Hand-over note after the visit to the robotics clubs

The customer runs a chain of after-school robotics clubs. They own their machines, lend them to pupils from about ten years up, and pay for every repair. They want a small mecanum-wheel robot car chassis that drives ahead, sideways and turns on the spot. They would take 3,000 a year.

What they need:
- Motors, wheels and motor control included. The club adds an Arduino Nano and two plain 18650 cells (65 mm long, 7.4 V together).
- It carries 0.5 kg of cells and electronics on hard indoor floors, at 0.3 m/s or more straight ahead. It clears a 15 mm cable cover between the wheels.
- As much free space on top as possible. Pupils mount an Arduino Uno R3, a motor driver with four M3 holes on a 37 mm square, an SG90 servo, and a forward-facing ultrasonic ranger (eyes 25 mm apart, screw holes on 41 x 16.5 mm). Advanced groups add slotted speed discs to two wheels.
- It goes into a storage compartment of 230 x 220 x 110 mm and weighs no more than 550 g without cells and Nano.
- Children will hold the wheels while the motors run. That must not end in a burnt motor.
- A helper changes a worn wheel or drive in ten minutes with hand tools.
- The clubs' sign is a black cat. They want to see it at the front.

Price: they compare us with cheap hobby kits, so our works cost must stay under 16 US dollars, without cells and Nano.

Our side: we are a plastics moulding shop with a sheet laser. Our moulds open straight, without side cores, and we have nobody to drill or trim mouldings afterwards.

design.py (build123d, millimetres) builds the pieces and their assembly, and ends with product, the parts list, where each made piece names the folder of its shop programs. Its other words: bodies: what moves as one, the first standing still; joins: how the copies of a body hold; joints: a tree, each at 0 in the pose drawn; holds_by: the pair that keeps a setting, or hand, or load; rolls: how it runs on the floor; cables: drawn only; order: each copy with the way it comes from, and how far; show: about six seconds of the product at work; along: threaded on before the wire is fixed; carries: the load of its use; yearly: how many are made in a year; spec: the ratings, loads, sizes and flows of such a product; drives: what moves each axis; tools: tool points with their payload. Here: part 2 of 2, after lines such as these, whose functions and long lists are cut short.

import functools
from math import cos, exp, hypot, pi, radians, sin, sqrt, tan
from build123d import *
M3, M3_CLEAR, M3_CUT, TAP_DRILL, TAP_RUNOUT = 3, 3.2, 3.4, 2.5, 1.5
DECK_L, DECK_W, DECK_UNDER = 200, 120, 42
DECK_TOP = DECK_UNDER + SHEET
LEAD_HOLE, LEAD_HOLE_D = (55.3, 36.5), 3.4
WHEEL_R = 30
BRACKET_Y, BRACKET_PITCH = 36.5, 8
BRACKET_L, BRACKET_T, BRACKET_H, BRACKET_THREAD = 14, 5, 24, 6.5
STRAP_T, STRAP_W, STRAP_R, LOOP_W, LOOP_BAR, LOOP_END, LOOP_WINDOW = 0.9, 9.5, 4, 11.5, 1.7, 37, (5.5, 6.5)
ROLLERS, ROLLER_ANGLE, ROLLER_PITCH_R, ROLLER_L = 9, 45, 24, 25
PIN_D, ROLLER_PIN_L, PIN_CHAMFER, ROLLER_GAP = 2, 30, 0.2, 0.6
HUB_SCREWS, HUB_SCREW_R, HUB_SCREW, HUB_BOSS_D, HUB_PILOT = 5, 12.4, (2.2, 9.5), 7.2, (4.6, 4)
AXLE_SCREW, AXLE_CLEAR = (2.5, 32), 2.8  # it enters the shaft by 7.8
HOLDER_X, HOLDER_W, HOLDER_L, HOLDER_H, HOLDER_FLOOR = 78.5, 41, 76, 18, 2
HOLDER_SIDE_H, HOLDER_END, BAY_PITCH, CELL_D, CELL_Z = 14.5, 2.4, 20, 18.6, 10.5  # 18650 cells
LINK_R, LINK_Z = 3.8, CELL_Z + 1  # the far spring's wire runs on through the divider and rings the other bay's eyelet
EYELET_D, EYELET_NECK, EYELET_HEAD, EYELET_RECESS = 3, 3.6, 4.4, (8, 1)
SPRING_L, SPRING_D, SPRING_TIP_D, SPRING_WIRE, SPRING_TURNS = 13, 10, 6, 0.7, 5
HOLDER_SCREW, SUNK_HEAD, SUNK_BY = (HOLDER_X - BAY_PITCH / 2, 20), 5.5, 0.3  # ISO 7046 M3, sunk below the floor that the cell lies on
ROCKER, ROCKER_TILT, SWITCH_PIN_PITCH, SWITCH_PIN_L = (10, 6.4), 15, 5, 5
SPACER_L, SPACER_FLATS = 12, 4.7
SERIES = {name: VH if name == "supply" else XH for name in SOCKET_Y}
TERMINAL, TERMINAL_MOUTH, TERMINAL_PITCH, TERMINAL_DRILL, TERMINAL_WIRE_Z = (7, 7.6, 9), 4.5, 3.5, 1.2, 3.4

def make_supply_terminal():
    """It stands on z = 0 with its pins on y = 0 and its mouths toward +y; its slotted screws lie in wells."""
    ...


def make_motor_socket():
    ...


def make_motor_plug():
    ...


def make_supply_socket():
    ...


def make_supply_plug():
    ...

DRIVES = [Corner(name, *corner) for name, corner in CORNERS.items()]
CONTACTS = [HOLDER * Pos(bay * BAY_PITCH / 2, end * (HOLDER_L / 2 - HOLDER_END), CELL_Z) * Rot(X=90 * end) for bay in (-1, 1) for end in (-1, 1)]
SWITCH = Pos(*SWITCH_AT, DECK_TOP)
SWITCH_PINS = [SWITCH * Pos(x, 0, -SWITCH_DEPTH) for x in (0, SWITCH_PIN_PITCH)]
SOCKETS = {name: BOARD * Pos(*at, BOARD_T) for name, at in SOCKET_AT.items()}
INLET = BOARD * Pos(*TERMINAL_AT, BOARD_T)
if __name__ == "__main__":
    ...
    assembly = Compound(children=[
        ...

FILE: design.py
        *[SOCKETS[d.name] * make_motor_socket() for d in DRIVES],  # Motor socket
        *[SOCKETS[d.name] * make_motor_plug() for d in DRIVES],  # Motor plug
        SOCKETS["supply"] * make_supply_socket(),  # Supply socket-1
        SOCKETS["supply"] * make_supply_plug(),  # Supply plug-1
        INLET * make_supply_terminal(),  # Supply terminal-1
    ])


def copies(piece, drive, each=1):
    """The copies of a piece in the drive of that number."""
    return [f"{piece}-{(drive - 1) * each + k + 1}" for k in range(each)]


def xyz(place, x=0, y=0, z=0):
    return [round(v, 4) for v in (place * Pos(x, y, z)).position]


def lead(diameter, colour, *corners):
    """A wire on the frame that runs from corner to corner, and bends at each with a radius of three diameters."""
    corners = [Vector(*p) for p in corners]
    ways = [(b - a).normalized() for a, b in zip(corners, corners[1:])]
    points = [(corners[0], ways[0])]
    for corner, before, after in zip(corners[1:], ways, ways[1:]):
        reach = 3 * diameter * tan(radians(before.get_angle(after)) / 2)
        points += [(corner - before * reach, before), (corner + after * reach, after)]
    return {"d": diameter, "finish": f"{colour} plastic", "through": [["frame", list(p), list(way)] for p, way in (*points, (corners[-1], ways[-1]))]}


def plug_pole(name, way):
    series = SERIES[name]
    return xyz(SOCKETS[name], -series[2] - 2, way * series[3] / 2, series[1] / 2)


STALL_NM, RUNNING_NM, WHEEL_RPM = 0.078, 0.03, 200
UP, DOWN, AHEAD = [0, 0, 1], [0, 0, -1], [0, -1, 0]
bodies, joins, joints, drives, wheels, motor_leads, drive_steps, bracket_steps, wheel_steps = {"frame": []}, [], [], [], [], [], [], [], []
for n, d in enumerate(DRIVES, 1):
    one = lambda piece: f"{piece}-{n}"
    wheel, out, back = f"{d.name} wheel", [0, d.side, 0], [0, -d.side, 0]
    outer, inner = [f"{half} hub {'RH' if d.side < 0 else 'LH'}-{(n - 1) % 2 + 1}" for half in ("Outer", "Inner")]
    pins, cores, tyres = [copies(f"Roller {part}", n, ROLLERS) for part in ("pin", "core", "tyre")]
    bodies[wheel] = [one("Output gear"), one("Coupling"), outer, inner, one("Hub cap"), one("Axle screw"), *copies("Hub screw", n, HUB_SCREWS), *pins]
    joins += [[one("Coupling"), one("Output gear"), "press"], [one("Coupling"), inner, "press"],
              [one("Motor socket"), "Driver board-1", "solder"], [one("Motor plug"), one("Motor socket"), "snap"]]
    joints.append({"name": wheel, "type": "hinge", "on": "frame", "moves": wheel, "at": xyz(d.box), "axis": AHEAD})
    # The rated torque is an estimate for steady running; peak and speed are the gearmotor's at 6 V
    drives.append({"joint": wheel, "by": [one("Gear case"), one("Output gear")], "rated": RUNNING_NM, "peak": STALL_NM, "speed": 6 * WHEEL_RPM, "brake": False})
    wheels.append([wheel, *tyres])
    roller_steps = []
    for k, (place, pin, core, tyre) in enumerate(zip(d.rollers, pins, cores, tyres), 1):
        roller, axis = f"{d.name} roller {k}", list(place.z_axis.direction)
        bodies[roller] = [core, tyre]
        joins.append([tyre, core, "overmould"])
        joints.append({"name": roller, "type": "hinge", "on": wheel, "moves": roller, "at": xyz(place), "axis": axis})
        # The tyre is moulded round its core, not pushed on
        wheel_steps.append({"group": roller, "steps": [{"put": [core]}, {"put": [tyre], "from": axis, "travel": 28}, {"put": [pin], "from": axis, "travel": 30}]})
        roller_steps.append({"put": [f"@{roller}"], "from": axis, "travel": 32})

    # Each lead passes under the strap, which stretches over it and keeps a pull off the solder; the strap is drawn flat there
    for (x, y, z), way, colour in zip(sorted(xyz(t, y=-0.75) for t in d.tabs)[::-1], (1, -1), ("red", "black")):
        pole, x, out_z = plug_pole(d.name, -d.side * way), x - 0.7 * way, WHEEL_R - way * (STRAP_W / 2 + 5.2)
        motor_leads.append(lead(1.2, colour, (x, y, z), (x, y, out_z), (x + 2, pole[1], (out_z + 2 * pole[2]) / 3), (pole[0] - 8, *pole[1:]), pole))

    drive_steps += [
        {"group": f"{d.name} drive", "steps": [
            {"put": [*map(one, ("Gear case", "Gear cover", "Output gear", "Motor can", "Motor end cap", "Motor strap")), *copies("Case screw", n, 2), *copies("Motor tab", n, 2)]},
            {"put": [one("Motor bracket")], "from": back, "travel": 15},
            {"put": copies("Motor screw", n, 2), "from": out, "travel": 35},
            {"put": copies("Motor nut", n, 2), "from": back, "travel": 10}]}]
    bracket_steps += [{"put": [f"@{d.name} drive"], "from": DOWN, "travel": 30}, {"put": copies("Deck screw", n, 2), "from": UP, "travel": 15}]
    wheel_steps += [
        {"group": wheel, "steps": [
            {"put": [inner]},
            *roller_steps,  # a ring jig round the tread holds them until the hub is closed
            {"put": [outer], "from": out, "travel": 30},
            {"put": copies("Hub screw", n, HUB_SCREWS), "from": back, "travel": 20}]},
        *[{"put": [part], "from": out, "travel": 35} for part in (one("Coupling"), f"@{wheel}", one("Hub cap"), one("Axle screw"))]]

# Supply: two 18650 cells, which the user fits, 7.4 V (8.4 V full): holder's 22 AWG leads -> screw terminal -> 5 A fuse -> VH plug -> 6 A rocker switch
#   -> VH plug -> guard against reversed cells -> motor rail. The switch is the stop: it cuts drivers, controller and sensors.
#   The holder's leads pass the deck's hole bare-ended; the switch comes with its leads and plug, which pass its cut-out. Nothing is soldered on the chassis.
# Controller: an Arduino Nano on the board, fed from the motor rail through a diode. It reads the cells' voltage, and its program stops the motors under 6.6 V.
#   Its 5 V, serial port and four inputs go to a header for a radio, the ranger and line sensors. None of these is fitted.
# Motors, 5.9 V at 70 % duty (89 % with the cells at 6.6 V), 0.7 A running, 1.5 A stalled: each has a bridge of four MOSFETs with its gate driver, a resettable fuse that opens on a jam,
#   a 24 AWG pair and a 3 A XH plug. The bridges brake the motors until the controller drives them.
END_Y = -HOLDER_L / 2
RED_DROP, BLACK_DROP = [(LEAD_HOLE[0] + dx, dy - LEAD_HOLE[1]) for dx, dy in ((-0.85, 0.05), (0.35, 0.8))]
PLUS, MINUS = [xyz(INLET, way * TERMINAL_PITCH / 2, 1, TERMINAL_WIRE_Z) for way in (1, -1)]
SEND, RETURN = plug_pole("supply", -1), plug_pole("supply", 1)
SWITCH_IN, SWITCH_OUT = [xyz(pin, z=1.5 - SWITCH_PIN_L) for pin in SWITCH_PINS]


def out_of_holder(contact, inside, outside, height):
    """From a contact along the end wall, down the slit and out over the deck."""
    x, y, z = xyz(contact)
    return [(x + (3 if x < HOLDER_X else -3), y + 0.8, z), (HOLDER_X, y + inside, z + 1), (HOLDER_X, y + inside, DECK_TOP + height), (HOLDER_X, END_Y - outside, DECK_TOP + height)]


def holder_link():
    """From the far spring's first turn through the divider, round the other bay's eyelet and in under its flange."""
    x, y, z = xyz(CONTACTS[1], z=SPRING_WIRE / 2 + 0.05)
    ring = [([x + r * cos(radians(a)), y, z + r * sin(radians(a))], [-sin(radians(a)), 0, cos(radians(a))])
            for a, r in ((90, LINK_R), (180, LINK_R), (270, LINK_R - 0.5), (360, EYELET_NECK / 2 + SPRING_WIRE))]
    run = [([u, y, DECK_TOP + LINK_Z], [-1, 0, 0]) for u in (x + BAY_PITCH - SPRING_D / 2 + SPRING_WIRE, HOLDER_X - 2)]
    return {"d": SPRING_WIRE, "finish": "nickel", "through": [["frame", p, way] for p, way in (*run, *ring)]}


cables = [
    lead(1.4, "red", *out_of_holder(CONTACTS[2], 0.8, 5.5, 2.3), (RED_DROP[0] + 3.8, END_Y - 5.8, DECK_TOP + 2), (*RED_DROP, DECK_TOP + 2.7),
         (*RED_DROP, DECK_UNDER - 4), (PLUS[0], RED_DROP[1], PLUS[2]), PLUS),
    lead(1.4, "black", *out_of_holder(CONTACTS[0], 2.3, 4, 0.8), (BLACK_DROP[0] + 3.3, END_Y - 4.3, DECK_TOP + 2), (*BLACK_DROP, DECK_TOP + 2.7),
         (*BLACK_DROP, DECK_UNDER - 4), (MINUS[0], BLACK_DROP[1] + 2, MINUS[2]), MINUS),
    lead(1.4, "red", SWITCH_IN, (SEND[0] - 15, *SWITCH_IN[1:]), (SEND[0] - 15, *SEND[1:]), SEND),
    lead(1.4, "red", SWITCH_OUT, (RETURN[0] - 3, RETURN[1], SWITCH_OUT[2] + 1.5), (RETURN[0] - 12, RETURN[1], SWITCH_OUT[2] + 1.5), (RETURN[0] - 12, *RETURN[1:]), RETURN),
    holder_link(),
    *motor_leads,
]


YELLOW, BLACK, WHITE = "#f8b813 plastic", "black plastic", "white plastic"
GEARMOTOR = "TT gear motor 48:1, 6 V, 200 rpm, 1.5 A stalled, double shaft"
CELL_HOLDER, ROCKER_SWITCH = "cell holder 2 x 18650 in series, 7.4 V, with leads", "rocker switch KCD11, 6 A"
product = {
    "name": "Robot chassis",
    "yearly": 3000,
    "pieces": {
        # Deck and plate are black PETG with the brown masking paper left on their faces
        "Deck": {"folder": "deck", "material": "PETG", "finish": "#b0926a plastic", "inside": BLACK},
        "Sensor plate": {"folder": "sensor_plate", "material": "PETG", "finish": "#b0926a plastic", "inside": BLACK},
        "Motor bracket": {"folder": "motor_bracket", "material": "aluminium 6061-T6", "finish": "aluminium",
                          "threads": [{"male": False, "d": M3, "pitch": 0.5, "from": [x, 0, 0], "to": [x, 0, -BRACKET_THREAD]} for x in (BRACKET_PITCH / 2, -BRACKET_PITCH / 2)]},
        "Coupling": {"folder": "coupling", "material": "ABS", "finish": "#d5d5d0 plastic"},
        "Outer hub RH": {"folder": "outer_hub_rh", "material": "ABS", "finish": YELLOW},
        "Inner hub RH": {"folder": "inner_hub_rh", "material": "ABS", "finish": YELLOW},
        "Outer hub LH": {"folder": "outer_hub_lh", "material": "ABS", "finish": YELLOW},
        "Inner hub LH": {"folder": "inner_hub_lh", "material": "ABS", "finish": YELLOW},
        "Roller core": {"folder": "roller_core", "material": "PP", "finish": "#d98a20 plastic"},
        "Roller tyre": {"folder": "roller_tyre", "material": "TPE", "finish": "black rubber"},
        "Hub cap": {"folder": "hub_cap", "material": "ABS", "finish": BLACK},
        "Driver board": {"folder": "driver_board", "material": "FR4", "finish": "red plastic"},
        "Gear case": {"bought": GEARMOTOR, "material": "ABS", "finish": "#ecd235 plastic", "grams": 5},
        "Gear cover": {"bought": GEARMOTOR, "material": "ABS", "finish": "#ecd235 plastic", "grams": 5.5},
        "Case screw": {"bought": GEARMOTOR, "material": "steel", "finish": "zinc steel", "grams": 0.25},
        "Output gear": {"bought": GEARMOTOR, "material": "acetal (POM)", "finish": WHITE, "grams": 1.5},
        "Motor strap": {"bought": GEARMOTOR, "material": "TPU", "finish": "clear", "grams": 0.6},
        "Motor can": {"bought": GEARMOTOR, "material": "steel", "finish": "zinc steel", "grams": 14.5},
        "Motor end cap": {"bought": GEARMOTOR, "material": "PA6", "finish": BLACK, "grams": 1.5},
        "Motor tab": {"bought": GEARMOTOR, "material": "brass", "finish": "brass", "grams": 0.02},
        "Cell holder": {"bought": CELL_HOLDER, "material": "PP", "finish": BLACK, "grams": 12},
        "Holder eyelet": {"bought": CELL_HOLDER, "material": "steel", "finish": "nickel", "grams": 0.2},
        "Holder spring": {"bought": CELL_HOLDER, "material": "spring steel", "finish": "nickel", "grams": 0.4},
        "Switch body": {"bought": ROCKER_SWITCH, "material": "PA6", "finish": BLACK, "grams": 1.2},
        "Switch rocker": {"bought": ROCKER_SWITCH, "material": "PA6", "finish": "#dc3a40 plastic", "grams": 0.3},
        "Switch pin": {"bought": ROCKER_SWITCH, "material": "brass", "finish": "brass", "grams": 0.05},
        "Motor socket": {"bought": "JST S2B-XH-A socket, 3 A", "material": "PA6", "finish": WHITE, "grams": 0.3},
        "Motor plug": {"bought": "JST XHP-2 plug, 3 A", "material": "PA6", "finish": WHITE, "grams": 0.2},
        "Supply socket": {"bought": "JST S2P-VH socket, 10 A", "material": "PA6", "finish": WHITE, "grams": 0.7},
        "Supply plug": {"bought": "JST VHR-2N plug, 10 A", "material": "PA6", "finish": WHITE, "grams": 0.6},
        "Supply terminal": {"bought": "screw terminal Phoenix PT 1,5/2-3,5-H, 17 A", "material": "PA6", "finish": "#3c9a4a plastic", "grams": 1.1},
        "Spacer": {"bought": f"hexagon spacer M3 x {SPACER_L}, tapped through", "material": "brass", "finish": "brass", "grams": 1.3,
                   "threads": [{"male": False, "d": M3, "pitch": 0.5, "from": [0, 0, 0], "to": [0, 0, SPACER_L]}]},
        "Roller pin": {"bought": f"ISO2338 {PIN_D}x{ROLLER_PIN_L}"},  # a ground axle pin, longer than that standard lists
        "Plate nut": {"bought": "ISO4032 M3"},
        "Motor nut": {"bought": "ISO10511 M3"},
        # The plate, deck and holder screws carry a nylon locking patch; the plate screws are only snug, at 0.1 N m
        "Plate screw": {"bought": "ISO7045 M3x10"},
        "Deck screw": {"bought": "ISO7045 M3x8"},
        "Motor screw": {"bought": "ISO7045 M3x30"},
        "Board screw": {"bought": "ISO7045 M3x6"},
        "Holder screw": {"bought": "countersunk screw ISO 7046 M3 x 10", "material": "steel", "finish": "blackened steel", "grams": 0.5,
                         "threads": [{"male": True, "d": M3, "pitch": 0.5, "from": [0, 0, (M3 - SUNK_HEAD) / 2], "to": [0, 0, -10]}]},
        "Hub screw": {"bought": "TAPPING %gx%g" % HUB_SCREW},
        "Axle screw": {"bought": "TAPPING %gx%g" % AXLE_SCREW, "finish": "blackened steel"},
    },
    "bodies": bodies | {"rocker": ["Switch rocker-1"]},
    "joins": [*joins, ["Switch body-1", "Deck-1", "snap"], ["Supply socket-1", "Driver board-1", "solder"], ["Supply plug-1", "Supply socket-1", "snap"],
              ["Supply terminal-1", "Driver board-1", "solder"]],
    "joints": [*joints, {"name": "power", "type": "hinge", "on": "frame", "moves": "rocker", "at": xyz(SWITCH), "axis": [0, -1, 0], "range": [0, 2 * ROCKER_TILT],
                         "holds_by": ["Switch rocker-1", "Switch body-1"]}],
    "drives": drives,
    "rolls": {"along": [-1, 0, 0], "wheels": wheels},
    "tools": [{"on": "Deck-1", "at": [0, 0, DECK_TOP], "payload_kg": 0.5}],
    "carries": [{"on": ["Deck-1"], "newtons": 5}],
    "cables": cables,
    "order": [
        *drive_steps,
        {"group": "board", "steps": [
            {"put": ["Driver board-1"]},
            {"put": [*copies("Motor socket", 1, 4), "Supply socket-1", "Supply terminal-1"], "from": DOWN, "travel": 10}]},
        {"group": "face", "steps": [{"put": ["Sensor plate-1"]}, {"put": copies("Plate nut", 1, 2), "from": [-1, 0, 0], "travel": 10}]},
        {"put": ["Deck-1"]},
        *bracket_steps,
        {"put": ["Switch body-1", "Switch rocker-1", *copies("Switch pin", 1, 2)], "from": UP, "travel": 20},
        {"put": ["Cell holder-1", *copies("Holder eyelet", 1, 4), *copies("Holder spring", 1, 2)], "from": UP, "travel": 20},
        {"put": copies("Holder screw", 1, 2), "from": UP, "travel": 30},
        {"put": copies("Spacer", 1, 2), "from": DOWN, "travel": 15},
        {"put": ["@board"], "from": DOWN, "travel": 30},
        {"put": copies("Board screw", 1, 2), "from": DOWN, "travel": 20},
        {"put": [*copies("Motor plug", 1, 4), "Supply plug-1"], "from": [-1, 0, 0], "travel": 9},
        {"put": ["@face"], "from": UP, "travel": 20},
        {"put": copies("Plate screw", 1, 2), "from": DOWN, "travel": 20},
        *wheel_steps,
    ],
    "show": [
        {"move": {"power": 2 * ROCKER_TILT}, "seconds": 0.5},
        *[{"move": {"roll": travel}, "seconds": seconds} for travel, seconds in ((280, 1.8), (-100, 2.2), (0, 1))],
        {"move": {"power": 0}, "seconds": 0.5},
    ],
    "spec": {"grams": 500, "size": [200, 196, 92], "volts": 7.4, "mates": [["Deck-1", "holes 37"]]},
}
